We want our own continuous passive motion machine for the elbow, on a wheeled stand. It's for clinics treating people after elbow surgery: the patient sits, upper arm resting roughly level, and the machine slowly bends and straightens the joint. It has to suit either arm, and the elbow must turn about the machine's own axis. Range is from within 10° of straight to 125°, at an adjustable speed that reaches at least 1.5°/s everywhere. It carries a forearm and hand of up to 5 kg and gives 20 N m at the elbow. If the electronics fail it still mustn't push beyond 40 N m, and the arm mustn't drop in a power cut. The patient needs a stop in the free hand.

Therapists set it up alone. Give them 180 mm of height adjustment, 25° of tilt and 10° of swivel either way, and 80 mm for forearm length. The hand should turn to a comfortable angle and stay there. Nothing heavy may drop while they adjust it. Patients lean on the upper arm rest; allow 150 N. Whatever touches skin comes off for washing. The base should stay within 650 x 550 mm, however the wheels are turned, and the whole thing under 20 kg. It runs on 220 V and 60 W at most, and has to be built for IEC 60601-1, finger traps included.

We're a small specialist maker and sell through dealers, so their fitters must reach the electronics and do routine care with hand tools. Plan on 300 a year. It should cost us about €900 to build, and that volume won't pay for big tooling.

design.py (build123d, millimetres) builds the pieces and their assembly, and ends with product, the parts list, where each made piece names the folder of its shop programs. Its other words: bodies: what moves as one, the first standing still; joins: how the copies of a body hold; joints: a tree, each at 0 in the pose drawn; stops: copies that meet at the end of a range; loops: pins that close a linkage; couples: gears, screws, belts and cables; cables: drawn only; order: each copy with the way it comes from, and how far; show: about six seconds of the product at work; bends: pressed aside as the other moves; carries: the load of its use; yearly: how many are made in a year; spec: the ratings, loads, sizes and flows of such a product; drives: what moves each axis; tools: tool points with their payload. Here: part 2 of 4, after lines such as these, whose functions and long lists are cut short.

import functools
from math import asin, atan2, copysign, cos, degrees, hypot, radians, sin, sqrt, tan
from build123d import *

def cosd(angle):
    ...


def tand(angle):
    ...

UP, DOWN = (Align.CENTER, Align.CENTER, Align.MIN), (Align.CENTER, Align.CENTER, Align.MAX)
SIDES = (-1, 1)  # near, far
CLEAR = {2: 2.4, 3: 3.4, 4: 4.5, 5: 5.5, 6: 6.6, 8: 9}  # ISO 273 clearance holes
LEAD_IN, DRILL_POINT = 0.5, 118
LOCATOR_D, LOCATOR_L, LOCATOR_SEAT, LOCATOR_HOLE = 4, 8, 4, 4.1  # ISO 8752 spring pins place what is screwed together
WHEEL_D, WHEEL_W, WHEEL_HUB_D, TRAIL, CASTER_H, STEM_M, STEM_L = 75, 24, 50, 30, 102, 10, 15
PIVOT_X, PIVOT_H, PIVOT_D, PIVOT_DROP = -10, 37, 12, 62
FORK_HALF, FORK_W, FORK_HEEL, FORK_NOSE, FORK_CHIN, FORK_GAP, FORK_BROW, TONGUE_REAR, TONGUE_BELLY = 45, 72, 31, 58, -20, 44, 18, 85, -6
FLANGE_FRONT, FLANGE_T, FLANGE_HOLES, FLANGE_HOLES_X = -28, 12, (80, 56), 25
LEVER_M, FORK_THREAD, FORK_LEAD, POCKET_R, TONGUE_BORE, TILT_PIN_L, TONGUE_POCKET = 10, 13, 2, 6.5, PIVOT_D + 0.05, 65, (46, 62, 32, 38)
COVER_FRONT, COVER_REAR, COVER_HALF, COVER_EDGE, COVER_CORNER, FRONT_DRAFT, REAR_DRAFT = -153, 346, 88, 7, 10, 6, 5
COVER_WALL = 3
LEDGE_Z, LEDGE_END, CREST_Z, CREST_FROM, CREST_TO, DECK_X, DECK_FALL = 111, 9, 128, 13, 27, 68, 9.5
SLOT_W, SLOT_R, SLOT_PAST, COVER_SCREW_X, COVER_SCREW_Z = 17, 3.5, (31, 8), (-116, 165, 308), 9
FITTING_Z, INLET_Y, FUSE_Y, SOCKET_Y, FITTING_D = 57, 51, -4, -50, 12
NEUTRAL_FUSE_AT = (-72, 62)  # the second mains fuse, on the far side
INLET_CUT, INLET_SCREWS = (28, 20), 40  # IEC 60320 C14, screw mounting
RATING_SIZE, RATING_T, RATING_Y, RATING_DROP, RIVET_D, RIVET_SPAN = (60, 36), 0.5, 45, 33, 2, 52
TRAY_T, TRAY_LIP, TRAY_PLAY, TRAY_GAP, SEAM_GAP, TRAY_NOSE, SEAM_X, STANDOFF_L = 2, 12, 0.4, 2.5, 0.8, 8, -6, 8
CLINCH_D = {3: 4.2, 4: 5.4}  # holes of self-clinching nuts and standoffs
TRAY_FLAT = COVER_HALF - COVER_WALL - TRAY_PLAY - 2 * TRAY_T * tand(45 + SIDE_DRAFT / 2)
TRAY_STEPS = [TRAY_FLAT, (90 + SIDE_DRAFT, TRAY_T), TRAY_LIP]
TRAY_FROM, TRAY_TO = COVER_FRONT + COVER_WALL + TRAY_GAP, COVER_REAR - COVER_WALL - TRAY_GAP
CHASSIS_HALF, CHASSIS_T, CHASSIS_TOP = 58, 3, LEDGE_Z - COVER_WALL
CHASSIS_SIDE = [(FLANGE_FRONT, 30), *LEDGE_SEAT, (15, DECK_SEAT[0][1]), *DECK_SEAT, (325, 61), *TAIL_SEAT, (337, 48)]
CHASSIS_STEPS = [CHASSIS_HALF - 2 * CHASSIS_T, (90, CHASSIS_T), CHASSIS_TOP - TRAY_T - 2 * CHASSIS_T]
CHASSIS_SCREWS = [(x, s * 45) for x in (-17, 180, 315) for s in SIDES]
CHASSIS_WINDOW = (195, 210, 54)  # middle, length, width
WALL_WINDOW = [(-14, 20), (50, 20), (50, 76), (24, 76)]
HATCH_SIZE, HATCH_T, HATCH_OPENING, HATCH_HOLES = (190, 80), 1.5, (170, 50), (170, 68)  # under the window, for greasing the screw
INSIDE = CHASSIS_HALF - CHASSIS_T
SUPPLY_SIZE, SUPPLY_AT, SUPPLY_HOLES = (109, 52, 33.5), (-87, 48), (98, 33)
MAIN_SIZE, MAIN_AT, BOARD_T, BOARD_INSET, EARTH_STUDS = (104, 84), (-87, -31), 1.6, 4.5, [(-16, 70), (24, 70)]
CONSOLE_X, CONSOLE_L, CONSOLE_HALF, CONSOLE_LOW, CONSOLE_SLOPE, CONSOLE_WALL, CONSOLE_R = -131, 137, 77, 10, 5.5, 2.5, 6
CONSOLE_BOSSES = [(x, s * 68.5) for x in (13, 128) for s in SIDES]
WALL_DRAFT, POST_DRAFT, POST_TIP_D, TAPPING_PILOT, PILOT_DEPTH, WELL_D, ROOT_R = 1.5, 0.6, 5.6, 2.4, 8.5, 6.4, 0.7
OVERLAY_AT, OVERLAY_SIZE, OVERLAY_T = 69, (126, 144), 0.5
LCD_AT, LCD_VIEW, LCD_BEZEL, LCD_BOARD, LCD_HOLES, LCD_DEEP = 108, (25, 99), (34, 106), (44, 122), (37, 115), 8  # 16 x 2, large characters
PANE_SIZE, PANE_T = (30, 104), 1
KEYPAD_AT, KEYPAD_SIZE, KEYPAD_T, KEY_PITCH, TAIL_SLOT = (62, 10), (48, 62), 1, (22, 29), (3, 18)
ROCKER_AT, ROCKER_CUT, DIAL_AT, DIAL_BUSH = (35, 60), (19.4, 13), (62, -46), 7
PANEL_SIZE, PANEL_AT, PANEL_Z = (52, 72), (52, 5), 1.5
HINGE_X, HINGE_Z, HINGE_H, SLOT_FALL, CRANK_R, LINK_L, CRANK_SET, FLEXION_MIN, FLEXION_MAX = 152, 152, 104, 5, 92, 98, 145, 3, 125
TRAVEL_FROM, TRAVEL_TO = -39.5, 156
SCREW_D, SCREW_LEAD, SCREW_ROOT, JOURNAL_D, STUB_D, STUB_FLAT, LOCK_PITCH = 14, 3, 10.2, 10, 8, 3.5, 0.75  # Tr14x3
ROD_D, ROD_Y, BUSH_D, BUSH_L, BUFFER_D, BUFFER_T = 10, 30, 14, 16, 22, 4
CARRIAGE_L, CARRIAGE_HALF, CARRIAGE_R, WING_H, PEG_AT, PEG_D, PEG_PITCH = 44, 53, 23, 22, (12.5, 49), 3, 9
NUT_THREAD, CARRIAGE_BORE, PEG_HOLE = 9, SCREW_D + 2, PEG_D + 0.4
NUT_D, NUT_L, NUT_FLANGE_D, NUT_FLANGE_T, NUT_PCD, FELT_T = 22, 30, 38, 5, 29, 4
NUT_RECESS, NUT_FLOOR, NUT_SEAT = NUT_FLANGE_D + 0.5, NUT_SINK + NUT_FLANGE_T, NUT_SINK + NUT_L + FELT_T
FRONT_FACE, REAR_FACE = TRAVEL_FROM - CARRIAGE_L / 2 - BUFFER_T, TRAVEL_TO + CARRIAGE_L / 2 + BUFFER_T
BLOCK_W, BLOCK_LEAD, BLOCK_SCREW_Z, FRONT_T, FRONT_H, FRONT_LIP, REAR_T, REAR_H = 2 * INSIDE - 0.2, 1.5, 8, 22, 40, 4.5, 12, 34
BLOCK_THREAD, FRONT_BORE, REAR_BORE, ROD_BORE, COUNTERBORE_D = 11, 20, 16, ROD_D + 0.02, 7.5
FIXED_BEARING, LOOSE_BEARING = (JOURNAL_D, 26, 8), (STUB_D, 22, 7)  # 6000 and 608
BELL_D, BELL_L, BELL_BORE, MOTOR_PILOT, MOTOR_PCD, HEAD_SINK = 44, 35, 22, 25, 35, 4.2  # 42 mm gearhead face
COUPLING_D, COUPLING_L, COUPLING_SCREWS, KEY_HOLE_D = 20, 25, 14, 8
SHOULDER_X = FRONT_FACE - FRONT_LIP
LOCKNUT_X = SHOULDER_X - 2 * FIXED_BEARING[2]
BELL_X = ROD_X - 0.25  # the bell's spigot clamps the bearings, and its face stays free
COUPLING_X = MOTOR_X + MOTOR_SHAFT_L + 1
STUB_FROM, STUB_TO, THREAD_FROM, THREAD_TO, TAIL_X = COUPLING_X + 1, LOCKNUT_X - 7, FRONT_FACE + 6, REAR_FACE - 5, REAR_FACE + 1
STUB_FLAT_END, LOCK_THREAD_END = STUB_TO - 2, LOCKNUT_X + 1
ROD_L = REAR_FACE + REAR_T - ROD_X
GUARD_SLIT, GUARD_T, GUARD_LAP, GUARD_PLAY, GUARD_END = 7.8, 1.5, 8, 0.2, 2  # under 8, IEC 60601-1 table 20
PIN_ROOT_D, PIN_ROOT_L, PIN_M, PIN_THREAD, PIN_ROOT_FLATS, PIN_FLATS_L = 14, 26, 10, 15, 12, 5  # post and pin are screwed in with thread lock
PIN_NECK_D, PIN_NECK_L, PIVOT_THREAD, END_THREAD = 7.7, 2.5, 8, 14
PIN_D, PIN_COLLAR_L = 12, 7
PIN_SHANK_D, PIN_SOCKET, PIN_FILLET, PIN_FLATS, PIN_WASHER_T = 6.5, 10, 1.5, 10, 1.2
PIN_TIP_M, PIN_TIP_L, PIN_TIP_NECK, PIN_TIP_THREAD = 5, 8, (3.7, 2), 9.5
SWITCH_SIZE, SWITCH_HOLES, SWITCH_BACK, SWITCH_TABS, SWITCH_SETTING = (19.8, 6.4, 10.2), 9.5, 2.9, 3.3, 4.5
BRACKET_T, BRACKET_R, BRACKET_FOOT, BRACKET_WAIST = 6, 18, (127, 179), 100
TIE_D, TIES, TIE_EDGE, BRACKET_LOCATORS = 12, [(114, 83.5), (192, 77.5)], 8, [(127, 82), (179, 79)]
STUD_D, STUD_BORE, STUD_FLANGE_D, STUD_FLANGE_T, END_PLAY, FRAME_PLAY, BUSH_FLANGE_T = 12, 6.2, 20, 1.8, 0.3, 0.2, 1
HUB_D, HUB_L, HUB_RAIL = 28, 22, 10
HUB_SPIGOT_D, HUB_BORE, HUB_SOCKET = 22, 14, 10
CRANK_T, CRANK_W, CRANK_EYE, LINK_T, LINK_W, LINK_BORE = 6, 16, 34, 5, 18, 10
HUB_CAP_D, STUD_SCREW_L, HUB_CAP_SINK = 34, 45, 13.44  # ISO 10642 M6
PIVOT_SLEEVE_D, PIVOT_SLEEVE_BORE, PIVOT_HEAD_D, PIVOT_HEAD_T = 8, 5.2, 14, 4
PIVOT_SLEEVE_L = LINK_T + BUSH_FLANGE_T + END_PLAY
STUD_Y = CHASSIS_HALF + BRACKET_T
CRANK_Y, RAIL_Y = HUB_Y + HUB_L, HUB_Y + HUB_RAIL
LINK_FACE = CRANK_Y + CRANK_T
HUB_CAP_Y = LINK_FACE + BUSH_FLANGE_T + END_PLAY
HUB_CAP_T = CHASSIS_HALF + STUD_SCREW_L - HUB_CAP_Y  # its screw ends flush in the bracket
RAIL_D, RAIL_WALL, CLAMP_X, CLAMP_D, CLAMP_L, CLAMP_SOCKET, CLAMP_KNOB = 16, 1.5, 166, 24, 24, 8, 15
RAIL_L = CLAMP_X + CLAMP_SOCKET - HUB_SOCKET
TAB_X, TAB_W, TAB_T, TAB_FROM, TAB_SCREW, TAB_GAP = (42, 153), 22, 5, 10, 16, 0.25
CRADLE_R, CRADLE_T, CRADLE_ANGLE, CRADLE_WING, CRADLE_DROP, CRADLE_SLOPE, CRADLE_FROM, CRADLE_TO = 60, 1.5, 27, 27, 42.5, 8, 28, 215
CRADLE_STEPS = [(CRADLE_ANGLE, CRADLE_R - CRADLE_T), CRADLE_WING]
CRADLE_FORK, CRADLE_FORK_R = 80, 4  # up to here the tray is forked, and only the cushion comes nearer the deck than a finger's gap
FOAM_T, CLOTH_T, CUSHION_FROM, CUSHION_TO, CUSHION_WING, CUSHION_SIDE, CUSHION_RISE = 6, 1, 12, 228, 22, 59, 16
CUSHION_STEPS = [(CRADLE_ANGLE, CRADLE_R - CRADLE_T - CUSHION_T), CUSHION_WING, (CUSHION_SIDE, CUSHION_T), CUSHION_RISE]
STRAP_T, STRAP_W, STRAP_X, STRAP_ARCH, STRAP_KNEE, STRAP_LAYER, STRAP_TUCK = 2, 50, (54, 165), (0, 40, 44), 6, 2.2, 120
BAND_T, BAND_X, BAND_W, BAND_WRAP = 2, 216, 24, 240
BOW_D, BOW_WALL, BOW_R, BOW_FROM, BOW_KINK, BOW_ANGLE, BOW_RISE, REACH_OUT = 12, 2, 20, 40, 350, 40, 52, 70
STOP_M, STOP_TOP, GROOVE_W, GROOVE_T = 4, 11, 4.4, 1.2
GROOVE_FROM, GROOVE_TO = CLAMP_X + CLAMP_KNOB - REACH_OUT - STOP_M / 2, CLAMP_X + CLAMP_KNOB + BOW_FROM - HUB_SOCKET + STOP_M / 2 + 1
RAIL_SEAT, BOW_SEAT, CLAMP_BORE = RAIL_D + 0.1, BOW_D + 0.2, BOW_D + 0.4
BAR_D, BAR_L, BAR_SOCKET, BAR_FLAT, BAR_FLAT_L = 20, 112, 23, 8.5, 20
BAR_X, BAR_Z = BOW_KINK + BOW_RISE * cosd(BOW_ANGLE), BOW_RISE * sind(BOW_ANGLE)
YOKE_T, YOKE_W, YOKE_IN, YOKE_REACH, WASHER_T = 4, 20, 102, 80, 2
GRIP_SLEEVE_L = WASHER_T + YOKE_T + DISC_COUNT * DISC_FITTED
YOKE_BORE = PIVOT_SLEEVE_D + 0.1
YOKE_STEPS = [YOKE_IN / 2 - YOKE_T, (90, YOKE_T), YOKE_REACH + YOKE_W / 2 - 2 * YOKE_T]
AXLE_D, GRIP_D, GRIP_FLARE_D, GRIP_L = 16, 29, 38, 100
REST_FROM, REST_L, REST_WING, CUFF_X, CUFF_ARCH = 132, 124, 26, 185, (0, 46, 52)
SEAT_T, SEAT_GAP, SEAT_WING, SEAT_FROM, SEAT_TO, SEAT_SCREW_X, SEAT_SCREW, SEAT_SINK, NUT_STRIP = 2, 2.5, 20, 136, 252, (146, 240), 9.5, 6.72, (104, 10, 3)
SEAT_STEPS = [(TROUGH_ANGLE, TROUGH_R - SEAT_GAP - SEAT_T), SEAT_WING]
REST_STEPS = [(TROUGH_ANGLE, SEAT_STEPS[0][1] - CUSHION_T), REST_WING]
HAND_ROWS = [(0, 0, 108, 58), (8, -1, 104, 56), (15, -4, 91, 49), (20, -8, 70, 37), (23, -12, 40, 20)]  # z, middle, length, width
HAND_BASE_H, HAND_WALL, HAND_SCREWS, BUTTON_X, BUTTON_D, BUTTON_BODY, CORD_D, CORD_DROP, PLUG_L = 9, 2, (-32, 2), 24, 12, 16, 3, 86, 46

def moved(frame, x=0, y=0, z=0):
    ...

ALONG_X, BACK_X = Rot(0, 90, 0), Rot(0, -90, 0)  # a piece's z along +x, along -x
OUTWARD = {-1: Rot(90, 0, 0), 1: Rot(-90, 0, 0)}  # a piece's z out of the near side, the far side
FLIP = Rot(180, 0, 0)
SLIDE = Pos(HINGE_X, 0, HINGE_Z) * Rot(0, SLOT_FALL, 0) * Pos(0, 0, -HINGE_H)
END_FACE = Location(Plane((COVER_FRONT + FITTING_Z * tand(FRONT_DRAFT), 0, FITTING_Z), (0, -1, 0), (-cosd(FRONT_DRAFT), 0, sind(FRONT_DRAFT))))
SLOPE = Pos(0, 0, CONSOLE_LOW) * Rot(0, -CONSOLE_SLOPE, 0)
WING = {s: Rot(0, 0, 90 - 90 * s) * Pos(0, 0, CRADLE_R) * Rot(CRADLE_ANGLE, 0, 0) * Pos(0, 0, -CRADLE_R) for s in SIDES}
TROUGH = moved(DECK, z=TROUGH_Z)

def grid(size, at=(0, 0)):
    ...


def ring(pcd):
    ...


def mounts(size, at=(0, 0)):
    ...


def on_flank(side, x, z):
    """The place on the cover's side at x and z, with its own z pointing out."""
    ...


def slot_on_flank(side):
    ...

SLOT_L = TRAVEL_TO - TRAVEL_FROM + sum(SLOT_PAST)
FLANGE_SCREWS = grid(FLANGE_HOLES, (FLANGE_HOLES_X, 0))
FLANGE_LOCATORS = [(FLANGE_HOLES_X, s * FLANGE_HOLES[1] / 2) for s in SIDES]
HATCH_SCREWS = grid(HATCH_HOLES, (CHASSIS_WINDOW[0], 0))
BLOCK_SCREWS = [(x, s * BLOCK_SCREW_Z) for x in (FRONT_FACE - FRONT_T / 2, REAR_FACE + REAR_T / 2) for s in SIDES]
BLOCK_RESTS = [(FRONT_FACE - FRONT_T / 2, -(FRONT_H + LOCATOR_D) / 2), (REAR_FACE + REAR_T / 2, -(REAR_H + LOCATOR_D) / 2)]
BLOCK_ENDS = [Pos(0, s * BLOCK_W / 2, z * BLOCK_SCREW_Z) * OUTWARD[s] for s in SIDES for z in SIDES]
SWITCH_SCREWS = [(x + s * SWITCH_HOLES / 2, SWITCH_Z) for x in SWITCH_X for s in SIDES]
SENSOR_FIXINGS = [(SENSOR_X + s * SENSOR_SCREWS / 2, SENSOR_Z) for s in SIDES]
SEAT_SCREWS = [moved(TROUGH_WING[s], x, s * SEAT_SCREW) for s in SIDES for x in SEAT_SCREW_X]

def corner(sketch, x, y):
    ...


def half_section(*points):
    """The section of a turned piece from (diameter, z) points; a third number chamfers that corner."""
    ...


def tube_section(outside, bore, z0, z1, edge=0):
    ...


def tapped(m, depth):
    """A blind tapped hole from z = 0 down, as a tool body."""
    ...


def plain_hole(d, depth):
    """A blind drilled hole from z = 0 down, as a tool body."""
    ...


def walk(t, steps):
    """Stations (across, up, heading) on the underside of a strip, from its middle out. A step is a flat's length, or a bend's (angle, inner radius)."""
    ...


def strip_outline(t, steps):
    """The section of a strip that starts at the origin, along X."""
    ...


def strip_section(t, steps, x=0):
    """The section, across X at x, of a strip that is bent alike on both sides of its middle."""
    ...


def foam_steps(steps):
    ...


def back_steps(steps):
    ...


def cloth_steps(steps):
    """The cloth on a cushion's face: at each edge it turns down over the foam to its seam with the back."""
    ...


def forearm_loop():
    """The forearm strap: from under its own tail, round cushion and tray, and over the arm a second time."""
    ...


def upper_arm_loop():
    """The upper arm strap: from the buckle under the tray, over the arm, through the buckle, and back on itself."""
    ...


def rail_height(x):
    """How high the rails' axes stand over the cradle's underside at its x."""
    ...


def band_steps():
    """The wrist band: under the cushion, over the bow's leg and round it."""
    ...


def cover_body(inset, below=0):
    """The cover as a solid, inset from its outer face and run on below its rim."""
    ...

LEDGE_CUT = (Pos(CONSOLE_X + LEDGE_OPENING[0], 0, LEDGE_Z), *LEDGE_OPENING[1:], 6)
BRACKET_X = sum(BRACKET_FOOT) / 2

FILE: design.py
BRACKET_CUTS = [(Pos(BRACKET_X, s * (CHASSIS_HALF + BRACKET_T / 2), LEDGE_Z - (BRACKET_X - DECK_X) * tand(DECK_FALL)), BRACKET_FOOT[1] - BRACKET_FOOT[0] + 4, BRACKET_T + 2, 2.5) for s in SIDES]
SLOT_CUTS = {s: (slot_on_flank(s), SLOT_L, SLOT_W, SLOT_R) for s in SIDES}
INLET_OPENING = (moved(END_FACE, -INLET_Y), *INLET_CUT, 3.5)
CONSOLE_HOLES = [Pos(CONSOLE_X + x, y, LEDGE_Z) for x, y in CONSOLE_BOSSES], CLEAR[3]
INLET_HOLES = [moved(END_FACE, s * INLET_SCREWS / 2 - INLET_Y) for s in SIDES], CLEAR[3]
RATING = moved(END_FACE, -RATING_Y, -RATING_DROP)
RIVET_HOLES = [moved(RATING, s * RIVET_SPAN / 2) for s in SIDES], RIVET_D + 0.1
FITTING_HOLES = [moved(END_FACE, -y) for y in (FUSE_Y, SOCKET_Y)], FITTING_D + 0.5
NEUTRAL_FUSE_HOLE = [on_flank(1, *NEUTRAL_FUSE_AT)], FITTING_HOLES[1]
SEAT_HOLES = [TROUGH * place for place in SEAT_SCREWS], CLEAR[4]
FLANK_HOLES = {s: ([on_flank(s, x, COVER_SCREW_Z) for x in COVER_SCREW_X], 4) for s in SIDES}  # wide, so that the plastic can grow


def cut_out(place, length, width, radius):
    with BuildSketch(Plane(place)) as opening:
        RectangleRounded(length, width, radius)
    return opening.sketch


def make_cover():
    with BuildPart() as cover:
        add(cover_body(0))
        add(cover_body(COVER_WALL, 5), mode=Mode.SUBTRACT)
        for opening in (LEDGE_CUT, *BRACKET_CUTS, *SLOT_CUTS.values(), INLET_OPENING):
            extrude(cut_out(*opening), 4 * COVER_WALL, both=True, mode=Mode.SUBTRACT)
        for places, d in (CONSOLE_HOLES, INLET_HOLES, RIVET_HOLES, FITTING_HOLES, NEUTRAL_FUSE_HOLE, SEAT_HOLES, *FLANK_HOLES.values()):
            with Locations(*places):
                Cylinder(d / 2, 4 * COVER_WALL, mode=Mode.SUBTRACT)
    return cover.part


SUPPLY_SCREWS = grid(SUPPLY_HOLES, SUPPLY_AT)[::3]
TRAY_HOLES = [*[(*p, CLEAR[6]) for p in FLANGE_SCREWS], *[(*p, CLEAR[4]) for p in FLANGE_LOCATORS], *[(*p, CLEAR[3]) for p in CHASSIS_SCREWS + HATCH_SCREWS + SUPPLY_SCREWS],
              *[(*p, CLINCH_D[3]) for p in mounts(MAIN_SIZE, MAIN_AT)], *[(*p, 4) for p in EARTH_STUDS]]


@functools.cache
def underside():
    """Both trays as one, before the seam parts them."""
    with BuildPart() as tray:
        extrude(strip_section(TRAY_T, TRAY_STEPS, TRAY_FROM + TRAY_NOSE), TRAY_TO - TRAY_FROM - 2 * TRAY_NOSE, dir=(1, 0, 0))
        with BuildSketch():
            with Locations(((TRAY_FROM + TRAY_TO) / 2, 0)):
                RectangleRounded(TRAY_TO - TRAY_FROM, 2 * (TRAY_FLAT - TRAY_T), 3)
        extrude(amount=TRAY_T)
        for x, y, d in TRAY_HOLES:
            with Locations((x, y)):
                Hole(d / 2)
        with Locations(*[on_flank(s, x, COVER_SCREW_Z) for s in SIDES for x in COVER_SCREW_X]):
            Cylinder(CLINCH_D[3] / 2, 10, align=DOWN, mode=Mode.SUBTRACT)
    return tray.part


def behind_seam(gap):
    """What lies behind the trays' seam, which steps round the tilt block."""
    with BuildSketch() as region:
        with Locations((SEAM_X - gap, 0)):
            Rectangle(2 * COVER_REAR, 2 * COVER_HALF, align=(Align.MIN, Align.CENTER))
        with Locations((FLANGE_FRONT - gap, 0)):
            RectangleRounded(COVER_REAR, FORK_W + 2 + 2 * gap, 2 + gap, align=(Align.MIN, Align.CENTER))
    return region.sketch


def make_bottom_tray():
    with BuildPart() as tray:
        add(underside())
        extrude(behind_seam(0), 2 * TRAY_LIP, mode=Mode.INTERSECT)
        with BuildSketch():
            with Locations((CHASSIS_WINDOW[0], 0)):
                RectangleRounded(*HATCH_OPENING, 10)
        extrude(amount=TRAY_T, mode=Mode.SUBTRACT)
    return tray.part


def make_grease_hatch():
    with BuildPart() as hatch:
        with BuildSketch():
            RectangleRounded(*HATCH_SIZE, 6)
            with Locations(*grid(HATCH_HOLES)):
                Circle(CLEAR[3] / 2, mode=Mode.SUBTRACT)
        extrude(amount=HATCH_T)
    return hatch.part


def make_service_tray():
    """It carries the supply and the main board, and comes off from below."""
    with BuildPart() as tray:
        add(underside())
        extrude(behind_seam(SEAM_GAP), 2 * TRAY_LIP, mode=Mode.SUBTRACT)
    return tray.part


def chassis_wall(side):
    """One wall of the chassis in the housing's x and z, with the carriage pin's slot and its screw holes."""
    holes = [(*p, CLEAR[5]) for p in BLOCK_SCREWS] + [(*p, LOCATOR_D) for p in BLOCK_RESTS] + ([(*p, CLEAR[3]) for p in SENSOR_FIXINGS] if side > 0 else [(*p, SWITCH_SETTING) for p in SWITCH_SCREWS])
    with BuildSketch() as wall:
        Polygon((CHASSIS_SIDE[0][0], 0), (CHASSIS_SIDE[-1][0], 0), *CHASSIS_SIDE[::-1], align=None)
        Polygon(*WALL_WINDOW, align=None, mode=Mode.SUBTRACT)
        fillet([corner(wall, *p) for p in WALL_WINDOW], 6)
        with Locations(*TIES):
            Circle(CLEAR[6] / 2, mode=Mode.SUBTRACT)
        with Locations(*BRACKET_LOCATORS):
            Circle(LOCATOR_D / 2, mode=Mode.SUBTRACT)
        with Locations(Pos(SLIDE.position.X, SLIDE.position.Z) * Rot(0, 0, -SLOT_FALL)):
            with Locations(((TRAVEL_FROM + TRAVEL_TO) / 2, 0)):
                SlotOverall(REAR_FACE - FRONT_FACE, PIN_ROOT_D + 2, mode=Mode.SUBTRACT)
            for x, z, d in holes:
                with Locations((x, z)):
                    Circle(d / 2, mode=Mode.SUBTRACT)
    return wall.sketch


def make_chassis():
    with BuildPart() as chassis:
        extrude(Pos(0, 0, TRAY_T) * strip_section(CHASSIS_T, [*CHASSIS_STEPS[:2], 1], FLANGE_FRONT), CHASSIS_SIDE[-1][0] - FLANGE_FRONT, dir=(1, 0, 0))
        for s in SIDES:
            wall = split(Plane.XZ.offset(-s * INSIDE) * chassis_wall(s), Plane.XY.offset(TRAY_T + 2 * CHASSIS_T), mode=Mode.PRIVATE)
            extrude(wall, CHASSIS_T, dir=(0, s, 0))
        with BuildSketch():
            with Locations((CHASSIS_WINDOW[0], 0)):
                RectangleRounded(*CHASSIS_WINDOW[1:], 10)
            with Locations(*FLANGE_SCREWS):
                Circle(CLEAR[6] / 2)
            with Locations(*FLANGE_LOCATORS):
                Circle(LOCATOR_HOLE / 2)
            with Locations(*CHASSIS_SCREWS, *HATCH_SCREWS):
                Circle(3 / 2)
        extrude(amount=TRAY_T + CHASSIS_T, mode=Mode.SUBTRACT)
    return chassis.part


GUARD_FLANGE = (Pos(), SLOT_L + 2 * GUARD_LAP, SLOT_W + 2 * GUARD_LAP, 3)
GUARD_BOSS = (Pos(), SLOT_L - 2 * GUARD_PLAY, SLOT_W - 2 * GUARD_PLAY, SLOT_R)
GUARD_OPENING = (Pos(), SLOT_L - 2 * GUARD_END, GUARD_SLIT, SLOT_R)


def make_slot_guard():
    with BuildPart() as guard:
        extrude(cut_out(*GUARD_FLANGE), -GUARD_T)
        extrude(cut_out(*GUARD_BOSS), COVER_WALL)
        extrude(cut_out(*GUARD_OPENING), COVER_WALL, both=True, mode=Mode.SUBTRACT)
    return guard.part


def make_rating_plate():
    with BuildPart() as plate:
        with BuildSketch():
            RectangleRounded(*RATING_SIZE, 2)
            with Locations(*[(s * RIVET_SPAN / 2, 0) for s in SIDES]):
                Circle(CLEAR[RIVET_D] / 2, mode=Mode.SUBTRACT)
        extrude(amount=RATING_T)
    return plate.part


def bare_board(size):
    with BuildSketch() as board:
        RectangleRounded(*size, 2)
        with Locations(*mounts(size)):
            Circle(3.2 / 2, mode=Mode.SUBTRACT)
    return board.sketch


def make_main_board():
    with BuildPart() as board:
        extrude(bare_board(MAIN_SIZE), BOARD_T)
    return board.part


# ---- Console
def make_display_board():
    with BuildPart() as board:
        extrude(bare_board(PANEL_SIZE), BOARD_T)
    return board.part


def console_body(inset):
    with BuildPart() as body:
        with BuildSketch():
            with Locations((CONSOLE_L / 2, 0)):
                RectangleRounded(CONSOLE_L - 2 * inset, 2 * (CONSOLE_HALF - inset), CONSOLE_R - inset)
        extrude(amount=4 * CONSOLE_LOW, taper=WALL_DRAFT)
        split(bisect_by=Plane(SLOPE).offset(-inset), keep=Keep.BOTTOM)
        fillet(body.faces().sort_by(Axis.Z)[-1].edges(), CONSOLE_WALL + 1 - inset)
    return body.part


def drafted(d, height, grows=1):
    """The section of a moulded post from z = 0 up; with grows = -1, of a cored hole."""
    return half_section((0, 0), (d, 0), (d + 2 * grows * height * tand(POST_DRAFT), height), (0, height))


@functools.cache
def screw_post(height, pilot):
    """A post that hangs down to z = 0, cored for a tapping screw."""
    with BuildPart() as post:
        revolve(drafted(POST_TIP_D, height), Axis.Z)
        if pilot:
            revolve(drafted(TAPPING_PILOT, pilot, -1), Axis.Z, mode=Mode.SUBTRACT)
    return post.part


KEYPAD_TAIL = (KEYPAD_AT[0] + KEYPAD_SIZE[0] / 2 - 4, KEYPAD_AT[1])
LCD_FIXINGS = [moved(SLOPE, *p, -CONSOLE_WALL - LCD_DEEP) for p in grid(LCD_HOLES, (LCD_AT, 0))]


def make_console():
    with BuildPart() as console:
        add(console_body(0))
        add(console_body(CONSOLE_WALL), mode=Mode.SUBTRACT)
        for x, y, z in [*[(*p, 0) for p in CONSOLE_BOSSES], *[(*p, PANEL_Z) for p in mounts(PANEL_SIZE, PANEL_AT)]]:
            room = CONSOLE_LOW + x * tand(CONSOLE_SLOPE) - CONSOLE_WALL - z
            with Locations((x, y, z)):
                add(screw_post(room + 1, room + 0.3))
            fillet(console.edges(Select.NEW).sort_by(SortBy.LENGTH)[-1], ROOT_R)
        for place in LCD_FIXINGS:
            post = Pos(moved(place, z=LCD_DEEP / 2).position) * Pos(0, 0, -LCD_DEEP / 2 - 1) * screw_post(LCD_DEEP + 2, 0)
            add(split(post, Plane(place), mode=Mode.PRIVATE))
            fillet(console.edges(Select.NEW), ROOT_R)
        with Locations(*[place * FLIP for place in LCD_FIXINGS]):
            add(plain_hole(TAPPING_PILOT, PILOT_DEPTH), mode=Mode.SUBTRACT)
        with BuildSketch(Plane(SLOPE).offset(-CONSOLE_WALL / 2)):
            with Locations((LCD_AT, 0)):
                RectangleRounded(*LCD_VIEW, 1)
            with Locations(ROCKER_AT):
                Rectangle(*ROCKER_CUT)
            with Locations(DIAL_AT):
                Circle(DIAL_BUSH / 2 + 0.2)
            with Locations(KEYPAD_TAIL):
                Rectangle(*TAIL_SLOT)
        extrude(amount=CONSOLE_WALL / 2 + 0.1, dir=(0, 0, 1), both=True, mode=Mode.SUBTRACT)
        with BuildSketch(Plane(SLOPE)):
            with Locations((LCD_AT, 0)):
                RectangleRounded(PANE_SIZE[0] + 1, PANE_SIZE[1] + 1, 1)
        extrude(amount=PANE_T / cosd(CONSOLE_SLOPE), dir=(0, 0, -1), mode=Mode.SUBTRACT)
    return console.part


def make_overlay():
    with BuildPart() as overlay:
        with BuildSketch():
            with Locations((OVERLAY_AT, 0)):
                RectangleRounded(*OVERLAY_SIZE, 4)
            with Locations((LCD_AT, 0)):
                RectangleRounded(*LCD_VIEW, 2, mode=Mode.SUBTRACT)
            with Locations(KEYPAD_AT):
                RectangleRounded(KEYPAD_SIZE[0] + 0.6, KEYPAD_SIZE[1] + 0.6, 3, mode=Mode.SUBTRACT)
            with Locations(ROCKER_AT):
                RectangleRounded(*ROCKER_CUT, 0.3, mode=Mode.SUBTRACT)
            with Locations(DIAL_AT):
                Circle(DIAL_BUSH, mode=Mode.SUBTRACT)
        extrude(amount=OVERLAY_T)
    return overlay.part


def make_display_window():
    with BuildPart() as pane:
        with BuildSketch():
            RectangleRounded(*PANE_SIZE, 1)
        extrude(amount=PANE_T)
    return pane.part


# ---- Drive
def block_outline(height):
    """Its chamfers lead a block in between the chassis's walls."""
    with BuildSketch() as face:
        Rectangle(BLOCK_W, height)
        chamfer(face.vertices(), BLOCK_LEAD)
    return Plane.YZ * face.sketch


def make_front_block():
    with BuildPart() as block:
        extrude(block_outline(FRONT_H), FRONT_T / 2, both=True)
        with Locations(Pos(FRONT_T / 2, 0, 0) * ALONG_X):
            Hole(FRONT_BORE / 2)
            with Locations(*ring(MOTOR_PCD)):
                CounterBoreHole(CLEAR[4] / 2, COUNTERBORE_D / 2, HEAD_SINK)
            with Locations(*[(0, s * ROD_Y) for s in SIDES]):
                add(bearing_seat(ROD_BORE, FRONT_T), mode=Mode.SUBTRACT)
        seat = FRONT_T - FRONT_LIP
        with Locations(Pos(-FRONT_T / 2, 0, 0) * BACK_X):
            add(bearing_seat(FIXED_BEARING[1], seat), mode=Mode.SUBTRACT)
        with Locations(*[(0, s * ROD_Y, 0) for s in SIDES]):
            Cylinder(4 / 2, FRONT_H, align=UP, mode=Mode.SUBTRACT)
        with Locations(*BLOCK_ENDS):
            add(tapped(5, BLOCK_THREAD), mode=Mode.SUBTRACT)
    return block.part


def bearing_seat(d, depth):
    """A bore from z = 0 down with its lead-in, as a tool body."""
    with BuildPart() as seat:
        revolve(half_section((0, 0), (d + 2 * LEAD_IN, 0), (d, -LEAD_IN), (d, -depth), (0, -depth)), Axis.Z)
    return seat.part


REAR_SEAT = LOOSE_BEARING[2] + 2.5


def make_rear_block():
    with BuildPart() as block:
        extrude(block_outline(REAR_H), REAR_T / 2, both=True)
        with Locations(Pos(-REAR_T / 2, 0, 0) * BACK_X):
            Hole(REAR_BORE / 2)
            add(bearing_seat(LOOSE_BEARING[1], REAR_SEAT), mode=Mode.SUBTRACT)
            with Locations(*[(0, s * ROD_Y) for s in SIDES]):
                add(bearing_seat(ROD_BORE, REAR_T), mode=Mode.SUBTRACT)
        with Locations(*BLOCK_ENDS):
            add(tapped(5, BLOCK_THREAD), mode=Mode.SUBTRACT)
    return block.part


def carriage_outline():
    with BuildSketch() as face:
        RectangleRounded(2 * CARRIAGE_HALF, WING_H, 1)
        Circle(CARRIAGE_R)
        fillet([v for v in face.vertices() if abs(abs(v.Y) - WING_H / 2) < 0.01 and abs(v.X) < CARRIAGE_R], POCKET_R)
    return Plane.YZ * face.sketch


def make_carriage():
    with BuildPart() as carriage:
        extrude(carriage_outline(), CARRIAGE_L / 2, both=True)
        with Locations(Pos(-CARRIAGE_L / 2, 0, 0) * BACK_X):
            Hole(CARRIAGE_BORE / 2)
            Cylinder(NUT_RECESS / 2, NUT_FLOOR, align=DOWN, mode=Mode.SUBTRACT)
            with Locations((0, 0, -NUT_FLOOR)):
                add(bearing_seat(NUT_D, NUT_SEAT - NUT_FLOOR), mode=Mode.SUBTRACT)
                with Locations(*ring(NUT_PCD)):
                    add(tapped(4, NUT_THREAD), mode=Mode.SUBTRACT)
        with Locations(*[Pos(i * CARRIAGE_L / 2, s * ROD_Y, 0) * Rot(0, 90 * i, 0) for i in SIDES for s in SIDES]):
            add(bearing_seat(BUSH_D, CARRIAGE_L / 2), mode=Mode.SUBTRACT)
        with Locations(*[Pos(0, s * CARRIAGE_HALF, 0) * OUTWARD[s] for s in SIDES]):
            Cylinder(PIN_M / 2, CARRIAGE_HALF - ROD_Y, align=DOWN, mode=Mode.SUBTRACT)
        with Locations(*[(PEG_AT[0] + s * PEG_PITCH / 2, PEG_AT[1]) for s in SIDES]):
            Hole(PEG_HOLE / 2)
    return carriage.part


def make_lead_screw():
    with BuildPart() as screw:
        end = TAIL_X + LOOSE_BEARING[2] + 1
        revolve(half_section((0, STUB_FROM), (STUB_D - 0.02, STUB_FROM, LEAD_IN), (STUB_D - 0.02, STUB_TO), (JOURNAL_D, STUB_TO, LEAD_IN), (JOURNAL_D, SHOULDER_X),
                             (SCREW_D, SHOULDER_X), (SCREW_D, FRONT_FACE), (SCREW_ROOT, FRONT_FACE), (SCREW_ROOT, THREAD_FROM), (SCREW_D, THREAD_FROM),
                             (SCREW_D, THREAD_TO, 1.5), (SCREW_ROOT, THREAD_TO), (SCREW_ROOT, TAIL_X), (STUB_D, TAIL_X), (STUB_D, end, LEAD_IN), (0, end)), Axis.Z)
        with Locations((-STUB_FLAT, 0, STUB_FROM)):
            Box(1, STUB_D, STUB_FLAT_END - STUB_FROM, align=(Align.MAX, Align.CENTER, Align.MIN), mode=Mode.SUBTRACT)
    return screw.part


def make_lead_nut():
    with BuildPart() as nut:
        body = NUT_D - 0.1
        revolve(half_section((SCREW_D, 0), (NUT_FLANGE_D, 0, LEAD_IN), (NUT_FLANGE_D, NUT_FLANGE_T), (body, NUT_FLANGE_T), (body, NUT_L, LEAD_IN), (SCREW_D, NUT_L)), Axis.Z)
        with Locations(*ring(NUT_PCD)):
            Hole(CLEAR[4] / 2)
    return nut.part


def make_felt_wiper():
    with BuildPart() as felt:
        revolve(tube_section(NUT_D - 0.2, SCREW_D, 0, FELT_T), Axis.Z)
    return felt.part


def make_guide_rod():
    with BuildPart() as rod:
        Cylinder(ROD_D / 2, ROD_L, align=UP)
    return rod.part


def make_buffer():
    with BuildPart() as buffer:
        revolve(tube_section(BUFFER_D, ROD_D - 0.3, 0, BUFFER_T), Axis.Z)
    return buffer.part


KEY_HOLES = [BELL_X - COUPLING_X + s * COUPLING_SCREWS / 2 for s in SIDES]  # a key reaches the coupling's set screws through these


def make_motor_bell():
    with BuildPart() as bell:
        pilot, nose = FIXED_BEARING[1] - 0.04, BELL_X - LOCKNUT_X
        revolve(half_section((BELL_BORE, nose), (pilot, nose, 0.3), (pilot, 0), (BELL_D, 0, LEAD_IN), (BELL_D, BELL_L, LEAD_IN),
                             (MOTOR_PILOT, BELL_L, LEAD_IN), (MOTOR_PILOT, BELL_L - 3), (BELL_BORE, BELL_L - 3)), Axis.Z)
        with Locations(*ring(MOTOR_PCD)):
            Hole(CLEAR[4] / 2)
        with Locations(*[Pos(0, 0, z) * ALONG_X for z in KEY_HOLES]):
            Cylinder(KEY_HOLE_D / 2, BELL_D, align=UP, mode=Mode.SUBTRACT)
    return bell.part


def make_carriage_post():
    with BuildPart() as post:
        tip, neck = -PIN_THREAD, -PIN_NECK_L
        revolve(half_section((0, tip), (PIN_M, tip, 1), (PIN_M, neck), (PIN_NECK_D, neck), (PIN_NECK_D, 0), (PIN_ROOT_D, 0, 0.2), (PIN_ROOT_D, PIN_ROOT_L, 0.3), (0, PIN_ROOT_L)), Axis.Z)
        with Locations((0, 0, PIN_ROOT_L)):
            add(bearing_seat(PIN_SHANK_D, PIN_SOCKET), mode=Mode.SUBTRACT)
            with Locations((0, 0, -PIN_SOCKET)):
                add(tapped(PIN_TIP_M, PIN_TIP_THREAD), mode=Mode.SUBTRACT)
            with Locations(*[(0, s * (PIN_ROOT_FLATS / 2 + 1)) for s in SIDES]):
                Box(PIN_ROOT_D, 2, PIN_FLATS_L, align=DOWN, mode=Mode.SUBTRACT)
    return post.part


PIN_Y = CARRIAGE_HALF + PIN_ROOT_L
PIN_L = LINK_FACE - PIN_Y
PIN_SHANK, PIN_JOURNAL = PIN_SHANK_D - 0.04, PIVOT_SLEEVE_D - 0.03


def pin_section(stock=0):
    """The carriage pin, with so much on its fits for grinding."""
    shank, journal, (neck, neck_l) = PIN_SHANK + stock, PIN_JOURNAL + stock, PIN_TIP_NECK
    tip, collar, end = -PIN_SOCKET - PIN_TIP_L, PIN_L - PIN_COLLAR_L, PIN_L + PIVOT_SLEEVE_L
    with BuildSketch() as section:
        add(Plane.XZ.to_local_coords(half_section(
            (0, tip), (PIN_TIP_M, tip, 0.6), (PIN_TIP_M, -PIN_SOCKET - neck_l), (neck, -PIN_SOCKET - neck_l), (neck, -PIN_SOCKET), (shank, -PIN_SOCKET), (shank, collar),
            (PIN_D, collar, 0.3), (PIN_D, PIN_L), (journal, PIN_L), (journal, end, 0.3), (0, end))))
        fillet(corner(section, shank / 2, collar), PIN_FILLET)
    return Plane.XZ * section.sketch


def make_carriage_pin():
    with BuildPart() as pin:
        revolve(pin_section(), Axis.Z)
        with Locations((0, 0, PIN_L + PIVOT_SLEEVE_L)):
            add(tapped(5, PIVOT_THREAD), mode=Mode.SUBTRACT)
        with Locations(*[(0, s * (PIN_FLATS / 2 + 1), PIN_L) for s in SIDES]):
            Box(PIN_D, 2, PIN_FLATS_L, align=DOWN, mode=Mode.SUBTRACT)
    return pin.part


# ---- Elbow hinge and linkage
def make_hinge_bracket():
    with BuildPart() as bracket:
        with BuildSketch() as side:
            (front, rear), left, right = BRACKET_FOOT, HINGE_X - BRACKET_R, HINGE_X + BRACKET_R
            (toe, toe_top), (heel, heel_top) = ((x + s * TIE_EDGE, z + TIE_EDGE) for (x, z), s in zip(TIES, SIDES))
            Polygon((toe, toe_top - 2 * TIE_EDGE), (heel, heel_top - 2 * TIE_EDGE), (heel, heel_top), (rear, heel_top), (rear, BRACKET_WAIST), (right, HINGE_Z + BRACKET_R),
                    (left, HINGE_Z + BRACKET_R), (front, BRACKET_WAIST), (front, toe_top), (toe, toe_top), align=None)
            fillet(side.vertices().group_by(Axis.Y)[-1], BRACKET_R - 1)
            fillet([v for v in side.vertices() if v.Y < BRACKET_WAIST - 1], 3)
            with Locations(*TIES):
                Circle(CLEAR[6] / 2, mode=Mode.SUBTRACT)
            with Locations(*BRACKET_LOCATORS):
                Circle(LOCATOR_HOLE / 2, mode=Mode.SUBTRACT)
            with Locations((HINGE_X, HINGE_Z)):
                Circle(6 / 2, mode=Mode.SUBTRACT)
        extrude(amount=BRACKET_T)
    return bracket.part


def make_tie_bar():
    with BuildPart() as bar:
        revolve(tube_section(TIE_D, 0, -BLOCK_W / 2, BLOCK_W / 2, 1), Axis.Z)
        with Locations(Pos(0, 0, BLOCK_W / 2), FLIP * Pos(0, 0, BLOCK_W / 2)):
            add(tapped(6, END_THREAD), mode=Mode.SUBTRACT)
    return bar.part

def make_pivot_stud():
    with BuildPart() as stud:
        d, length = STUD_D - 0.08, HUB_CAP_Y - STUD_Y
        revolve(half_section((STUD_BORE, 0), (STUD_FLANGE_D, 0, 0.3), (STUD_FLANGE_D, STUD_FLANGE_T), (d, STUD_FLANGE_T), (d, length, LEAD_IN), (STUD_BORE, length)), Axis.Z)
    return stud.part


def make_hinge_hub():
    with BuildPart() as hub:
        end, spigot = HUB_L + CRANK_T, HUB_SPIGOT_D - 0.2
        revolve(half_section((HUB_BORE, 0, 0.3), (HUB_D, 0, LEAD_IN), (HUB_D, HUB_L), (spigot, HUB_L), (spigot, end, LEAD_IN), (HUB_BORE, end, 0.3)), Axis.Z)
        with Locations(Pos(HUB_SOCKET, 0, HUB_RAIL) * ALONG_X):
            Cylinder(RAIL_SEAT / 2, HUB_D, align=UP, mode=Mode.SUBTRACT)
    return hub.part


def make_hub_cap():
    with BuildPart() as cap:
        revolve(half_section((0, 0), (HUB_CAP_D, 0, 0.3), (HUB_CAP_D, HUB_CAP_T, 1), (0, HUB_CAP_T)), Axis.Z)
        with Locations((0, 0, HUB_CAP_T)):
            CounterSinkHole(STUD_BORE / 2, HUB_CAP_SINK / 2, counter_sink_angle=90)
    return cap.part


def make_crank():
    with BuildPart() as crank:
        with BuildSketch() as side:
            SlotCenterPoint((CRANK_R / 2, 0), (CRANK_R, 0), CRANK_W)
            Circle(CRANK_EYE / 2)
            fillet([v for v in side.vertices() if 0 < v.X < CRANK_EYE and abs(v.Y) > 1], 12)
            Circle(HUB_SPIGOT_D / 2, mode=Mode.SUBTRACT)
            with Locations((CRANK_R, 0)):
                Circle(5 / 2, mode=Mode.SUBTRACT)
        extrude(amount=CRANK_T)
    return crank.part


def make_link():
    with BuildPart() as link:
        with BuildSketch():
            SlotCenterToCenter(LINK_L, LINK_W)
            with Locations(*[(s * LINK_L / 2, 0) for s in SIDES]):
                Circle(LINK_BORE / 2, mode=Mode.SUBTRACT)
        extrude(amount=LINK_T)
    return link.part


def headed_sleeve(length):
    with BuildPart() as sleeve:
        d, top = PIVOT_SLEEVE_D - 0.03, length + PIVOT_HEAD_T
        revolve(half_section((PIVOT_SLEEVE_BORE, 0), (d, 0, 0.3), (d, length), (PIVOT_HEAD_D, length), (PIVOT_HEAD_D, top, 0.3), (PIVOT_SLEEVE_BORE, top)), Axis.Z)
    return sleeve.part


def make_pivot_sleeve():
    return headed_sleeve(PIVOT_SLEEVE_L)


def make_grip_sleeve():
    return headed_sleeve(GRIP_SLEEVE_L)


# ---- Limb frame
def make_rail():
    with BuildPart() as rail:
        revolve(tube_section(RAIL_D, RAIL_D - 2 * RAIL_WALL, 0, RAIL_L), Axis.Z)
    return rail.part


def make_rail_clamp():
    with BuildPart() as clamp:
        revolve(half_section((RAIL_SEAT, 0, 0.3), (CLAMP_D, 0, LEAD_IN), (CLAMP_D, CLAMP_L, 1.5), (CLAMP_BORE, CLAMP_L, LEAD_IN), (CLAMP_BORE, CLAMP_SOCKET), (RAIL_SEAT, CLAMP_SOCKET)), Axis.Z)
        with Locations(Pos(0, 0, CLAMP_KNOB) * OUTWARD[1]):
            Cylinder(6 / 2, CLAMP_D, align=UP, mode=Mode.SUBTRACT)
        with Locations(Pos(0, 0, CLAMP_KNOB) * ALONG_X):
            Cylinder(STOP_M / 2, CLAMP_D, align=UP, mode=Mode.SUBTRACT)
    return clamp.part


def tab_reach(x):
    """How far a tab runs along the tray's wing at x, before it meets the rail."""
    rail = (WING[1].inverse() * Pos(x, RAIL_Y, rail_height(x))).position
    beside = max(rail.Z, -TAB_T - rail.Z, 0)
    return rail.Y - sqrt((RAIL_D / 2) ** 2 - beside**2) - TAB_GAP


def rail_tab(x):
    """The tab under the tray's wing at x; its end is cut askew to follow the rail."""
    with BuildPart() as tab:
        with BuildSketch() as flat:
            Polygon(*[(s * TAB_W / 2, TAB_FROM) for s in SIDES], *[(s * TAB_W / 2, tab_reach(x + s * TAB_W / 2)) for s in SIDES[::-1]], align=None)
            fillet(flat.vertices(), 2)
            with Locations((0, TAB_SCREW)):
                Circle(CLEAR[4] / 2 + 0.5, mode=Mode.SUBTRACT)  # wide, for the scatter of the weld
        extrude(amount=TAB_T)
    return tab.part


def make_elbow_tab():
    return rail_tab(TAB_X[0])


def make_tray_tab():
    return rail_tab(TAB_X[1])


def make_forearm_tray():
    with BuildPart() as tray:
        with BuildSketch(Plane(WING[1])) as prong:
            root = CRADLE_FORK + CRADLE_FORK_R
            Polygon((CRADLE_FROM, CRADLE_FORK_R + 1), (CRADLE_FORK, CRADLE_FORK_R + 1), (CRADLE_FORK, 0), (root, 0), (root, CRADLE_WING), (CRADLE_FROM, CRADLE_WING), align=None)
            fillet([*prong.vertices().group_by(Axis.X)[0], corner(prong, CRADLE_FORK, CRADLE_FORK_R + 1)], CRADLE_FORK_R)
        extrude(amount=CRADLE_T)
        mirror(about=Plane.XZ)
        extrude(strip_section(CRADLE_T, CRADLE_STEPS, CRADLE_FORK), CRADLE_TO - CRADLE_FORK, dir=(1, 0, 0))
        with Locations(*[moved(Pos(x, 0, 0) * WING[s], y=TAB_SCREW) for s in SIDES for x in TAB_X]):
            Cylinder(CLINCH_D[4] / 2, 4 * CRADLE_T, mode=Mode.SUBTRACT)
    return tray.part


def make_forearm_pad():
    with BuildPart() as pad:
        extrude(strip_section(FOAM_T, foam_steps(CUSHION_STEPS), CUSHION_FROM + CLOTH_T), CUSHION_TO - CUSHION_FROM - 2 * CLOTH_T, dir=(1, 0, 0))
    return pad.part


def make_forearm_pad_cloth():
    with BuildPart() as cloth:
        extrude(strip_section(CLOTH_T, cloth_steps(CUSHION_STEPS), CUSHION_FROM), CUSHION_TO - CUSHION_FROM, dir=(1, 0, 0))
    return cloth.part


def make_forearm_pad_back():
    with BuildPart() as back:
        extrude(strip_section(CLOTH_T, back_steps(CUSHION_STEPS), CUSHION_FROM), CUSHION_TO - CUSHION_FROM, dir=(1, 0, 0))
        with Locations(*[moved(Pos(x, 0, -CRADLE_T) * WING[s], y=TAB_SCREW) for s in SIDES for x in TAB_X]):
            Cylinder(10 / 2, CRADLE_T + 2 * CLOTH_T, align=UP, mode=Mode.SUBTRACT)  # room for the clinch nuts
    return back.part


def cushion_end(steps):
    """The gusset that closes the end of a cushion."""
    across, up, heading = walk(FOAM_T, foam_steps(steps))[-1]
    with BuildPart() as gusset:
        with BuildSketch():
            with Locations(Pos(across, up) * Rot(0, 0, heading)):
                Rectangle(FOAM_T, FOAM_T, align=Align.MIN)
                Circle(FOAM_T, mode=Mode.INTERSECT)
            mirror(about=Plane.YZ)
            add(Plane.YZ.to_local_coords(strip_section(FOAM_T, foam_steps(steps))))
        extrude(amount=CLOTH_T)
    return gusset.part


def make_forearm_pad_end():
    return cushion_end(CUSHION_STEPS)


def make_forearm_strap():
    with BuildPart() as strap:
        extrude(Plane.YZ * strip_outline(STRAP_T, forearm_loop()[1]), STRAP_W, dir=(1, 0, 0))
    return strap.part


def make_wrist_band():
    with BuildPart() as band:
        extrude(strip_section(BAND_T, band_steps()), BAND_W, dir=(1, 0, 0))
    return band.part


def make_upper_arm_pad():
    with BuildPart() as pad:
        extrude(strip_section(FOAM_T, foam_steps(REST_STEPS), CLOTH_T), REST_L - 2 * CLOTH_T, dir=(1, 0, 0))
    return pad.part


def make_upper_arm_pad_cloth():
    with BuildPart() as cloth:
        extrude(strip_section(CLOTH_T, cloth_steps(REST_STEPS)), REST_L, dir=(1, 0, 0))
    return cloth.part


def make_upper_arm_pad_back():
    with BuildPart() as back:
        extrude(strip_section(CLOTH_T, back_steps(REST_STEPS)), REST_L, dir=(1, 0, 0))
    return back.part


def make_upper_arm_pad_end():
    return cushion_end(REST_STEPS)


def make_upper_arm_strap():
    with BuildPart() as strap:
        extrude(Plane.YZ * strip_outline(STRAP_T, upper_arm_loop()[1]), STRAP_W, dir=(1, 0, 0))
    return strap.part


SEAT_SINKS = [Pos(0, 0, -SEAT_GAP) * moved(place, z=SEAT_GAP + SEAT_T) for place in SEAT_SCREWS]


def make_upper_arm_tray():
    with BuildPart() as tray:
        extrude(strip_section(SEAT_T, SEAT_STEPS, SEAT_FROM), SEAT_TO - SEAT_FROM, dir=(1, 0, 0))
        with Locations(*SEAT_SINKS):
            CounterSinkHole(CLEAR[3] / 2, SEAT_SINK / 2, 2 * SEAT_T, counter_sink_angle=90)
    return tray.part


NUT_STRIP_HOLES = [(s * (SEAT_SCREW_X[1] - SEAT_SCREW_X[0]) / 2, 0) for s in SIDES]


def make_nut_strip():
    with BuildPart() as strip:
        with BuildSketch():
            RectangleRounded(*NUT_STRIP[:2], 2)
            with Locations(*NUT_STRIP_HOLES):
                Circle(3 / 2, mode=Mode.SUBTRACT)
        extrude(amount=NUT_STRIP[2])
    return strip.part


def bow_path(side):
    return [(BOW_FROM, side * RAIL_Y, 0), (BOW_KINK, side * RAIL_Y, 0), (BAR_X, side * RAIL_Y, BAR_Z), (BAR_X, side * (BAR_L / 2 - BAR_SOCKET), BAR_Z)]


def stop_groove(side):
    """One clamp fits both rails, so the groove lies under the near leg and on top of the far one."""
    with BuildSketch(Plane.XY.offset(side * (GROOVE_T - BOW_D / 2))) as groove:
        with Locations(((GROOVE_FROM + GROOVE_TO) / 2, side * RAIL_Y)):
            SlotOverall(GROOVE_TO - GROOVE_FROM, GROOVE_W)
    return groove.sketch


def bow_leg(side):
    with BuildPart() as bow:
        with BuildLine():
            FilletPolyline(*bow_path(side), radius=BOW_R)
        with BuildSketch(Plane(bow_path(side)[0], z_dir=(1, 0, 0))):
            Circle(BOW_D / 2)
            Circle(BOW_D / 2 - BOW_WALL, mode=Mode.SUBTRACT)
        sweep()
        extrude(stop_groove(side), -side * BOW_D, mode=Mode.SUBTRACT)
    return bow.part


def make_near_bow():
    return bow_leg(1)


def make_far_bow():
    return bow_leg(-1)


def make_bow_bar():
    with BuildPart() as bar:
        revolve(tube_section(BAR_D, 0, -BAR_L / 2, BAR_L / 2, 1.5), Axis.Z)
        with Locations(Pos(0, 0, BAR_L / 2), FLIP * Pos(0, 0, BAR_L / 2)):
            add(plain_hole(BOW_SEAT, BAR_SOCKET), mode=Mode.SUBTRACT)
        with Locations(Pos(-BAR_FLAT, 0, 0) * BACK_X):
            Box(BAR_FLAT_L, BAR_D, 2, align=UP, mode=Mode.SUBTRACT)
            add(tapped(5, PIVOT_THREAD), mode=Mode.SUBTRACT)
    return bar.part


def make_grip_yoke():
    with BuildPart() as yoke:
        extrude(strip_section(YOKE_T, YOKE_STEPS, -YOKE_W / 2), YOKE_W, dir=(1, 0, 0))
        fillet(yoke.edges().filter_by(Axis.Y).group_by(Axis.Z)[-1], YOKE_W / 2 - 1)
        Hole(YOKE_BORE / 2)
        with Locations(Pos(0, 0, YOKE_REACH) * OUTWARD[1]):
            Hole(CLEAR[6] / 2)
    return yoke.part


def make_grip_axle():
    with BuildPart() as axle:
        revolve(tube_section(AXLE_D, 0, -YOKE_IN / 2, YOKE_IN / 2, LEAD_IN), Axis.Z)
        with Locations(Pos(0, 0, YOKE_IN / 2), FLIP * Pos(0, 0, YOKE_IN / 2)):
            add(tapped(6, END_THREAD), mode=Mode.SUBTRACT)
    return axle.part


# ---- Hand unit
def hand_outline(row, inset=0):
    z, middle, length, width = row
    with BuildSketch(Plane.XY.offset(z)) as outline:
        with Locations((middle, 0)):
            RectangleRounded(length - 2 * inset, width - 2 * inset, 0.46 * (width - 2 * inset))
    return outline.sketch


def hand_dome():
    with BuildPart() as dome:
        loft([hand_outline(row) for row in HAND_ROWS])
    return dome.part


def make_hand_unit_shell():
    with BuildPart() as shell:
        add(hand_dome())
        loft([hand_outline((z - HAND_WALL * z / HAND_ROWS[-1][0], *row), HAND_WALL) for z, *row in HAND_ROWS], mode=Mode.SUBTRACT)
        with Locations(*[(x, 0) for x in HAND_SCREWS]):
            add(screw_post(HAND_ROWS[-1][0], HAND_ROWS[2][0] + 3))
        seat = Pos(BUTTON_X, 0, HAND_WALL - HAND_BASE_H + BUTTON_BODY)
        revolve(seat * drafted(BUTTON_BODY + 0.5, HAND_ROWS[-1][0]), Axis(seat))  # holds the switch down
        revolve(seat * drafted(BUTTON_D + 1, HAND_ROWS[-1][0], -1), Axis(seat), mode=Mode.SUBTRACT)
        add(hand_dome(), mode=Mode.INTERSECT)
    return shell.part


def hand_dish(inset):
    with BuildPart() as dish:
        extrude(hand_outline(HAND_ROWS[0], inset), HAND_BASE_H - inset, dir=(0, 0, -1), taper=WALL_DRAFT)
        fillet(dish.edges().group_by(Axis.Z)[0], 4 - inset)
    return dish.part


def hand_wells():
    """The sunk seats of the two screws' heads."""
    with BuildPart() as wells:
        for x in HAND_SCREWS:
            revolve(Pos(x, 0, -HAND_WALL) * FLIP * drafted(WELL_D, HAND_BASE_H - HAND_WALL), Axis((x, 0, 0), (0, 0, 1)))
    return wells.part


def make_hand_unit_base():
    with BuildPart() as base:
        add(hand_dish(0))
        add(hand_dish(HAND_WALL), mode=Mode.SUBTRACT)
        floor = HAND_BASE_H - HAND_WALL
        for x in HAND_SCREWS:
            revolve(Pos(x, 0) * FLIP * drafted(WELL_D + 3, floor), Axis((x, 0, 0), (0, 0, 1)))
        add(hand_wells(), mode=Mode.SUBTRACT)
        with Locations(*[(x, 0) for x in HAND_SCREWS]):
            Hole(CLEAR[3] / 2)
        with BuildSketch(Plane.XY.offset(-floor)):
            with Locations((BUTTON_X, 0)):
                RectangleRounded(BUTTON_BODY + 3.4, BUTTON_BODY + 3.4, 1.5)
        extrude(amount=floor, taper=POST_DRAFT)
        fillet([e for w in base.faces().filter_by(Plane.XY).sort_by_distance((0, 20, -floor))[0].inner_wires() for e in w.edges()], ROOT_R)
        with BuildSketch(Plane.XY.offset(-floor)):
            with Locations((BUTTON_X, 0)):
                Rectangle(BUTTON_BODY + 0.3, BUTTON_BODY + 0.3)
        extrude(amount=floor, taper=-POST_DRAFT, mode=Mode.SUBTRACT)
        with BuildSketch(Plane.YZ.offset(BUTTON_X)):
            SlotOverall(2 * CORD_D, CORD_D, rotation=90)  # the cord's way
        extrude(amount=HAND_ROWS[0][2], mode=Mode.SUBTRACT)
    return base.part


# ---- Standard parts
def hexagon(across_flats, z=0):
    with BuildSketch(Plane.XY.offset(z)) as section:
        RegularPolygon(across_flats / 2, 6, major_radius=False)
    return section.sketch


@functools.cache
def screw(kind, m, length):
    """Origin under the head (on the top face of countersunk and set screws), shank along -z."""
    tip = min(0.12 * m, 0.6)
    shank = [(0, -length), (m - 2 * tip, -length), (m, tip - length)]
    with BuildPart() as piece:
        if kind == "ISO4762":
            d, top, key = {2: 3.8, 3: 5.5, 4: 7, 5: 8.5, 6: 10, 8: 13}[m], m, {2: 1.5, 3: 2.5, 4: 3, 5: 4, 6: 5, 8: 6}[m]
            head = [(m, 0), (d, 0), (d, 0.9 * top), (0.9 * d, top)]
        elif kind == "ISO7380":
            d, top, key = {3: 5.7, 4: 7.6, 5: 9.5, 6: 10.5}[m], 0.55 * m, {3: 2, 4: 2.5, 5: 3, 6: 4}[m]
            head = [(m, 0), (d, 0), (d, 0.15 * top), (0.9 * d, 0.4 * top), (0.7 * d, 0.75 * top), (0.47 * d, top)]
        elif kind == "ISO10642":
            top, key, head = 0, 2 * m / 3, [(m, -0.62 * m), (2.24 * m, 0)]
        elif kind == "ISO4026":
            top, key, head = 0, m / 2, [(m, 0)]
        else:
            top, key, head = 2.4, 0, [(m, 0), (5.5, 0), (5.5, 1.2), (3.4, 2.4)]
            shank = [(0, -length), (0.6, -length), (m, 2.3 - length)] if kind == "TAPPING" else shank
        revolve(half_section(*shank, *head, (0, top)), Axis.Z)
        if key:
            extrude(hexagon(key, top), -0.45 * m, mode=Mode.SUBTRACT)
        else:
            with Locations(Pos(0, 0, top), Pos(0, 0, top) * Rot(0, 0, 90)):
                Box(2.8, 0.7, 1.5, align=DOWN, mode=Mode.SUBTRACT)
    return piece.part


@functools.cache
def nut(m, across_flats, height):
    with BuildPart() as piece:
        extrude(hexagon(across_flats), height)
        Hole(m / 2)
    return piece.part


@functools.cache
def turned(*points):
    with BuildPart() as piece:
        revolve(half_section(*points), Axis.Z)
    return piece.part


def annulus(bore, outside, height):
    return turned((bore, 0), (outside, 0), (outside, height), (bore, height))


def make_tilt_pin():
    """ISO 8733, with a thread to draw it out by."""
    with BuildPart() as pin:
        revolve(half_section((0, -TILT_PIN_L), (PIVOT_D, -TILT_PIN_L, 1.2), (PIVOT_D, 0, LEAD_IN), (0, 0)), Axis.Z)
        add(tapped(6, 12), mode=Mode.SUBTRACT)
    return pin.part


def clinch_nut(m, outside, height):
    return turned((m, -0.9), (CLINCH_D[m], -0.9), (CLINCH_D[m], 0), (outside, 0), (outside, height), (m, height))


def insert_nut(m=3, across_flats=5.5, hexagon_h=2.4, height=4):
    """ISO 10511."""
    with BuildPart() as piece:
        extrude(hexagon(across_flats), hexagon_h)
        revolve(half_section((0, hexagon_h), (0.95 * across_flats, hexagon_h), (0.8 * across_flats, height), (0, height)), Axis.Z)
        Hole(m / 2)
    return piece.part


def rivet(d, grip):
    """A round-head rivet as set."""
    head = [(d, 0), (1.75 * d, 0), (1.55 * d, 0.3 * d), (d, 0.5 * d), (0, 0.6 * d)]
    return turned(*[(w, -grip - z) for w, z in head[::-1]], *head)


def spring_pin(d, length):
    """ISO 8752, without its slit."""
    return turned((0.6 * d, 0), (d, 0, d / 10), (d, length, d / 10), (0.6 * d, length))


def disc_spring(size, fitted):
    bore, outside, t = size
    return turned((bore, fitted - t), (outside, 0), (outside, t), (bore, fitted))


def stacked(frame, fitted, count):
    """The places of disc springs in series, each the other way up."""
    return [moved(frame, z=(k + k % 2) * fitted) * Rot(180 * k, 0, 0) for k in range(count)]


def flanged_bush(bore, outside, flange, length):
    return turned((bore, 0), (flange, 0), (flange, BUSH_FLANGE_T), (outside, BUSH_FLANGE_T), (outside, length), (bore, length))


def bearing_ring(size, outer):
    bore, outside, width = size
    split_d = bore + 0.32 * (outside - bore)
    return turned((split_d + 0.2, 0), (outside, 0, 0.3), (outside, width, 0.3), (split_d + 0.2, width)) if outer else annulus(bore, split_d, width)


# ---- Bought units
AXLE_Z = WHEEL_D / 2 - CASTER_H


def make_caster_stem():
    with BuildPart() as stem:
        revolve(half_section((0, STEM_L), (STEM_M, STEM_L, 0.6), (STEM_M, 0), (28, 0), (30, -3), (42, -4), (44, -11), (0, -11)), Axis.Z)
    return stem.part


def make_caster_fork():
    with BuildPart() as fork:
        with BuildSketch(Plane.XZ) as side:
            Polygon((-17, -16), (-12, -33), (TRAIL - 7, AXLE_Z - 11), (TRAIL + 11, AXLE_Z - 5), (TRAIL + 12, -18), (20, -16), align=None)
            fillet(side.vertices().group_by(Axis.Y)[0] + side.vertices().group_by(Axis.Y)[1], 8)
        extrude(amount=WHEEL_W / 2 + 5, both=True)
        revolve(half_section((0, -11.2), (42, -11.2), (44, -19), (40, -23), (0, -23)), Axis.Z)
        with Locations((TRAIL, 0, -22)):
            Box(3 * TRAIL, WHEEL_W + 4, WHEEL_D, align=DOWN, mode=Mode.SUBTRACT)
        with Locations(Pos(TRAIL, 0, AXLE_Z) * OUTWARD[1]):
            Cylinder(4, WHEEL_W + 10)
            with Locations(Pos(0, 0, WHEEL_W / 2 + 5), FLIP * Pos(0, 0, WHEEL_W / 2 + 5)):
                Cylinder(6, 3, align=UP)
    return fork.part


def make_caster_pedal():
    with BuildPart() as pedal:
        with BuildSketch(Plane.XZ):
            Polygon((TRAIL + 12, -18), (TRAIL + 11.9, -22), (60, -26), (71, -46), (74, -58), (79, -57), (79, -40), (69, -22), (69, -8), (65, -8), (61, -17), align=None)
        extrude(amount=WHEEL_W / 2 + 1, both=True)
    return pedal.part


def make_caster_hub():
    with BuildPart() as hub:
        half = WHEEL_W / 2
        revolve(half_section((8.1, -half - 1.8), (18, -half - 1.8), (22, 3 - half), (WHEEL_HUB_D - 6, 3 - half), (WHEEL_HUB_D, -half), (WHEEL_HUB_D, half),
                             (WHEEL_HUB_D - 6, half - 3), (22, half - 3), (18, half + 1.8), (8.1, half + 1.8)), Axis.Z)
    return hub.part
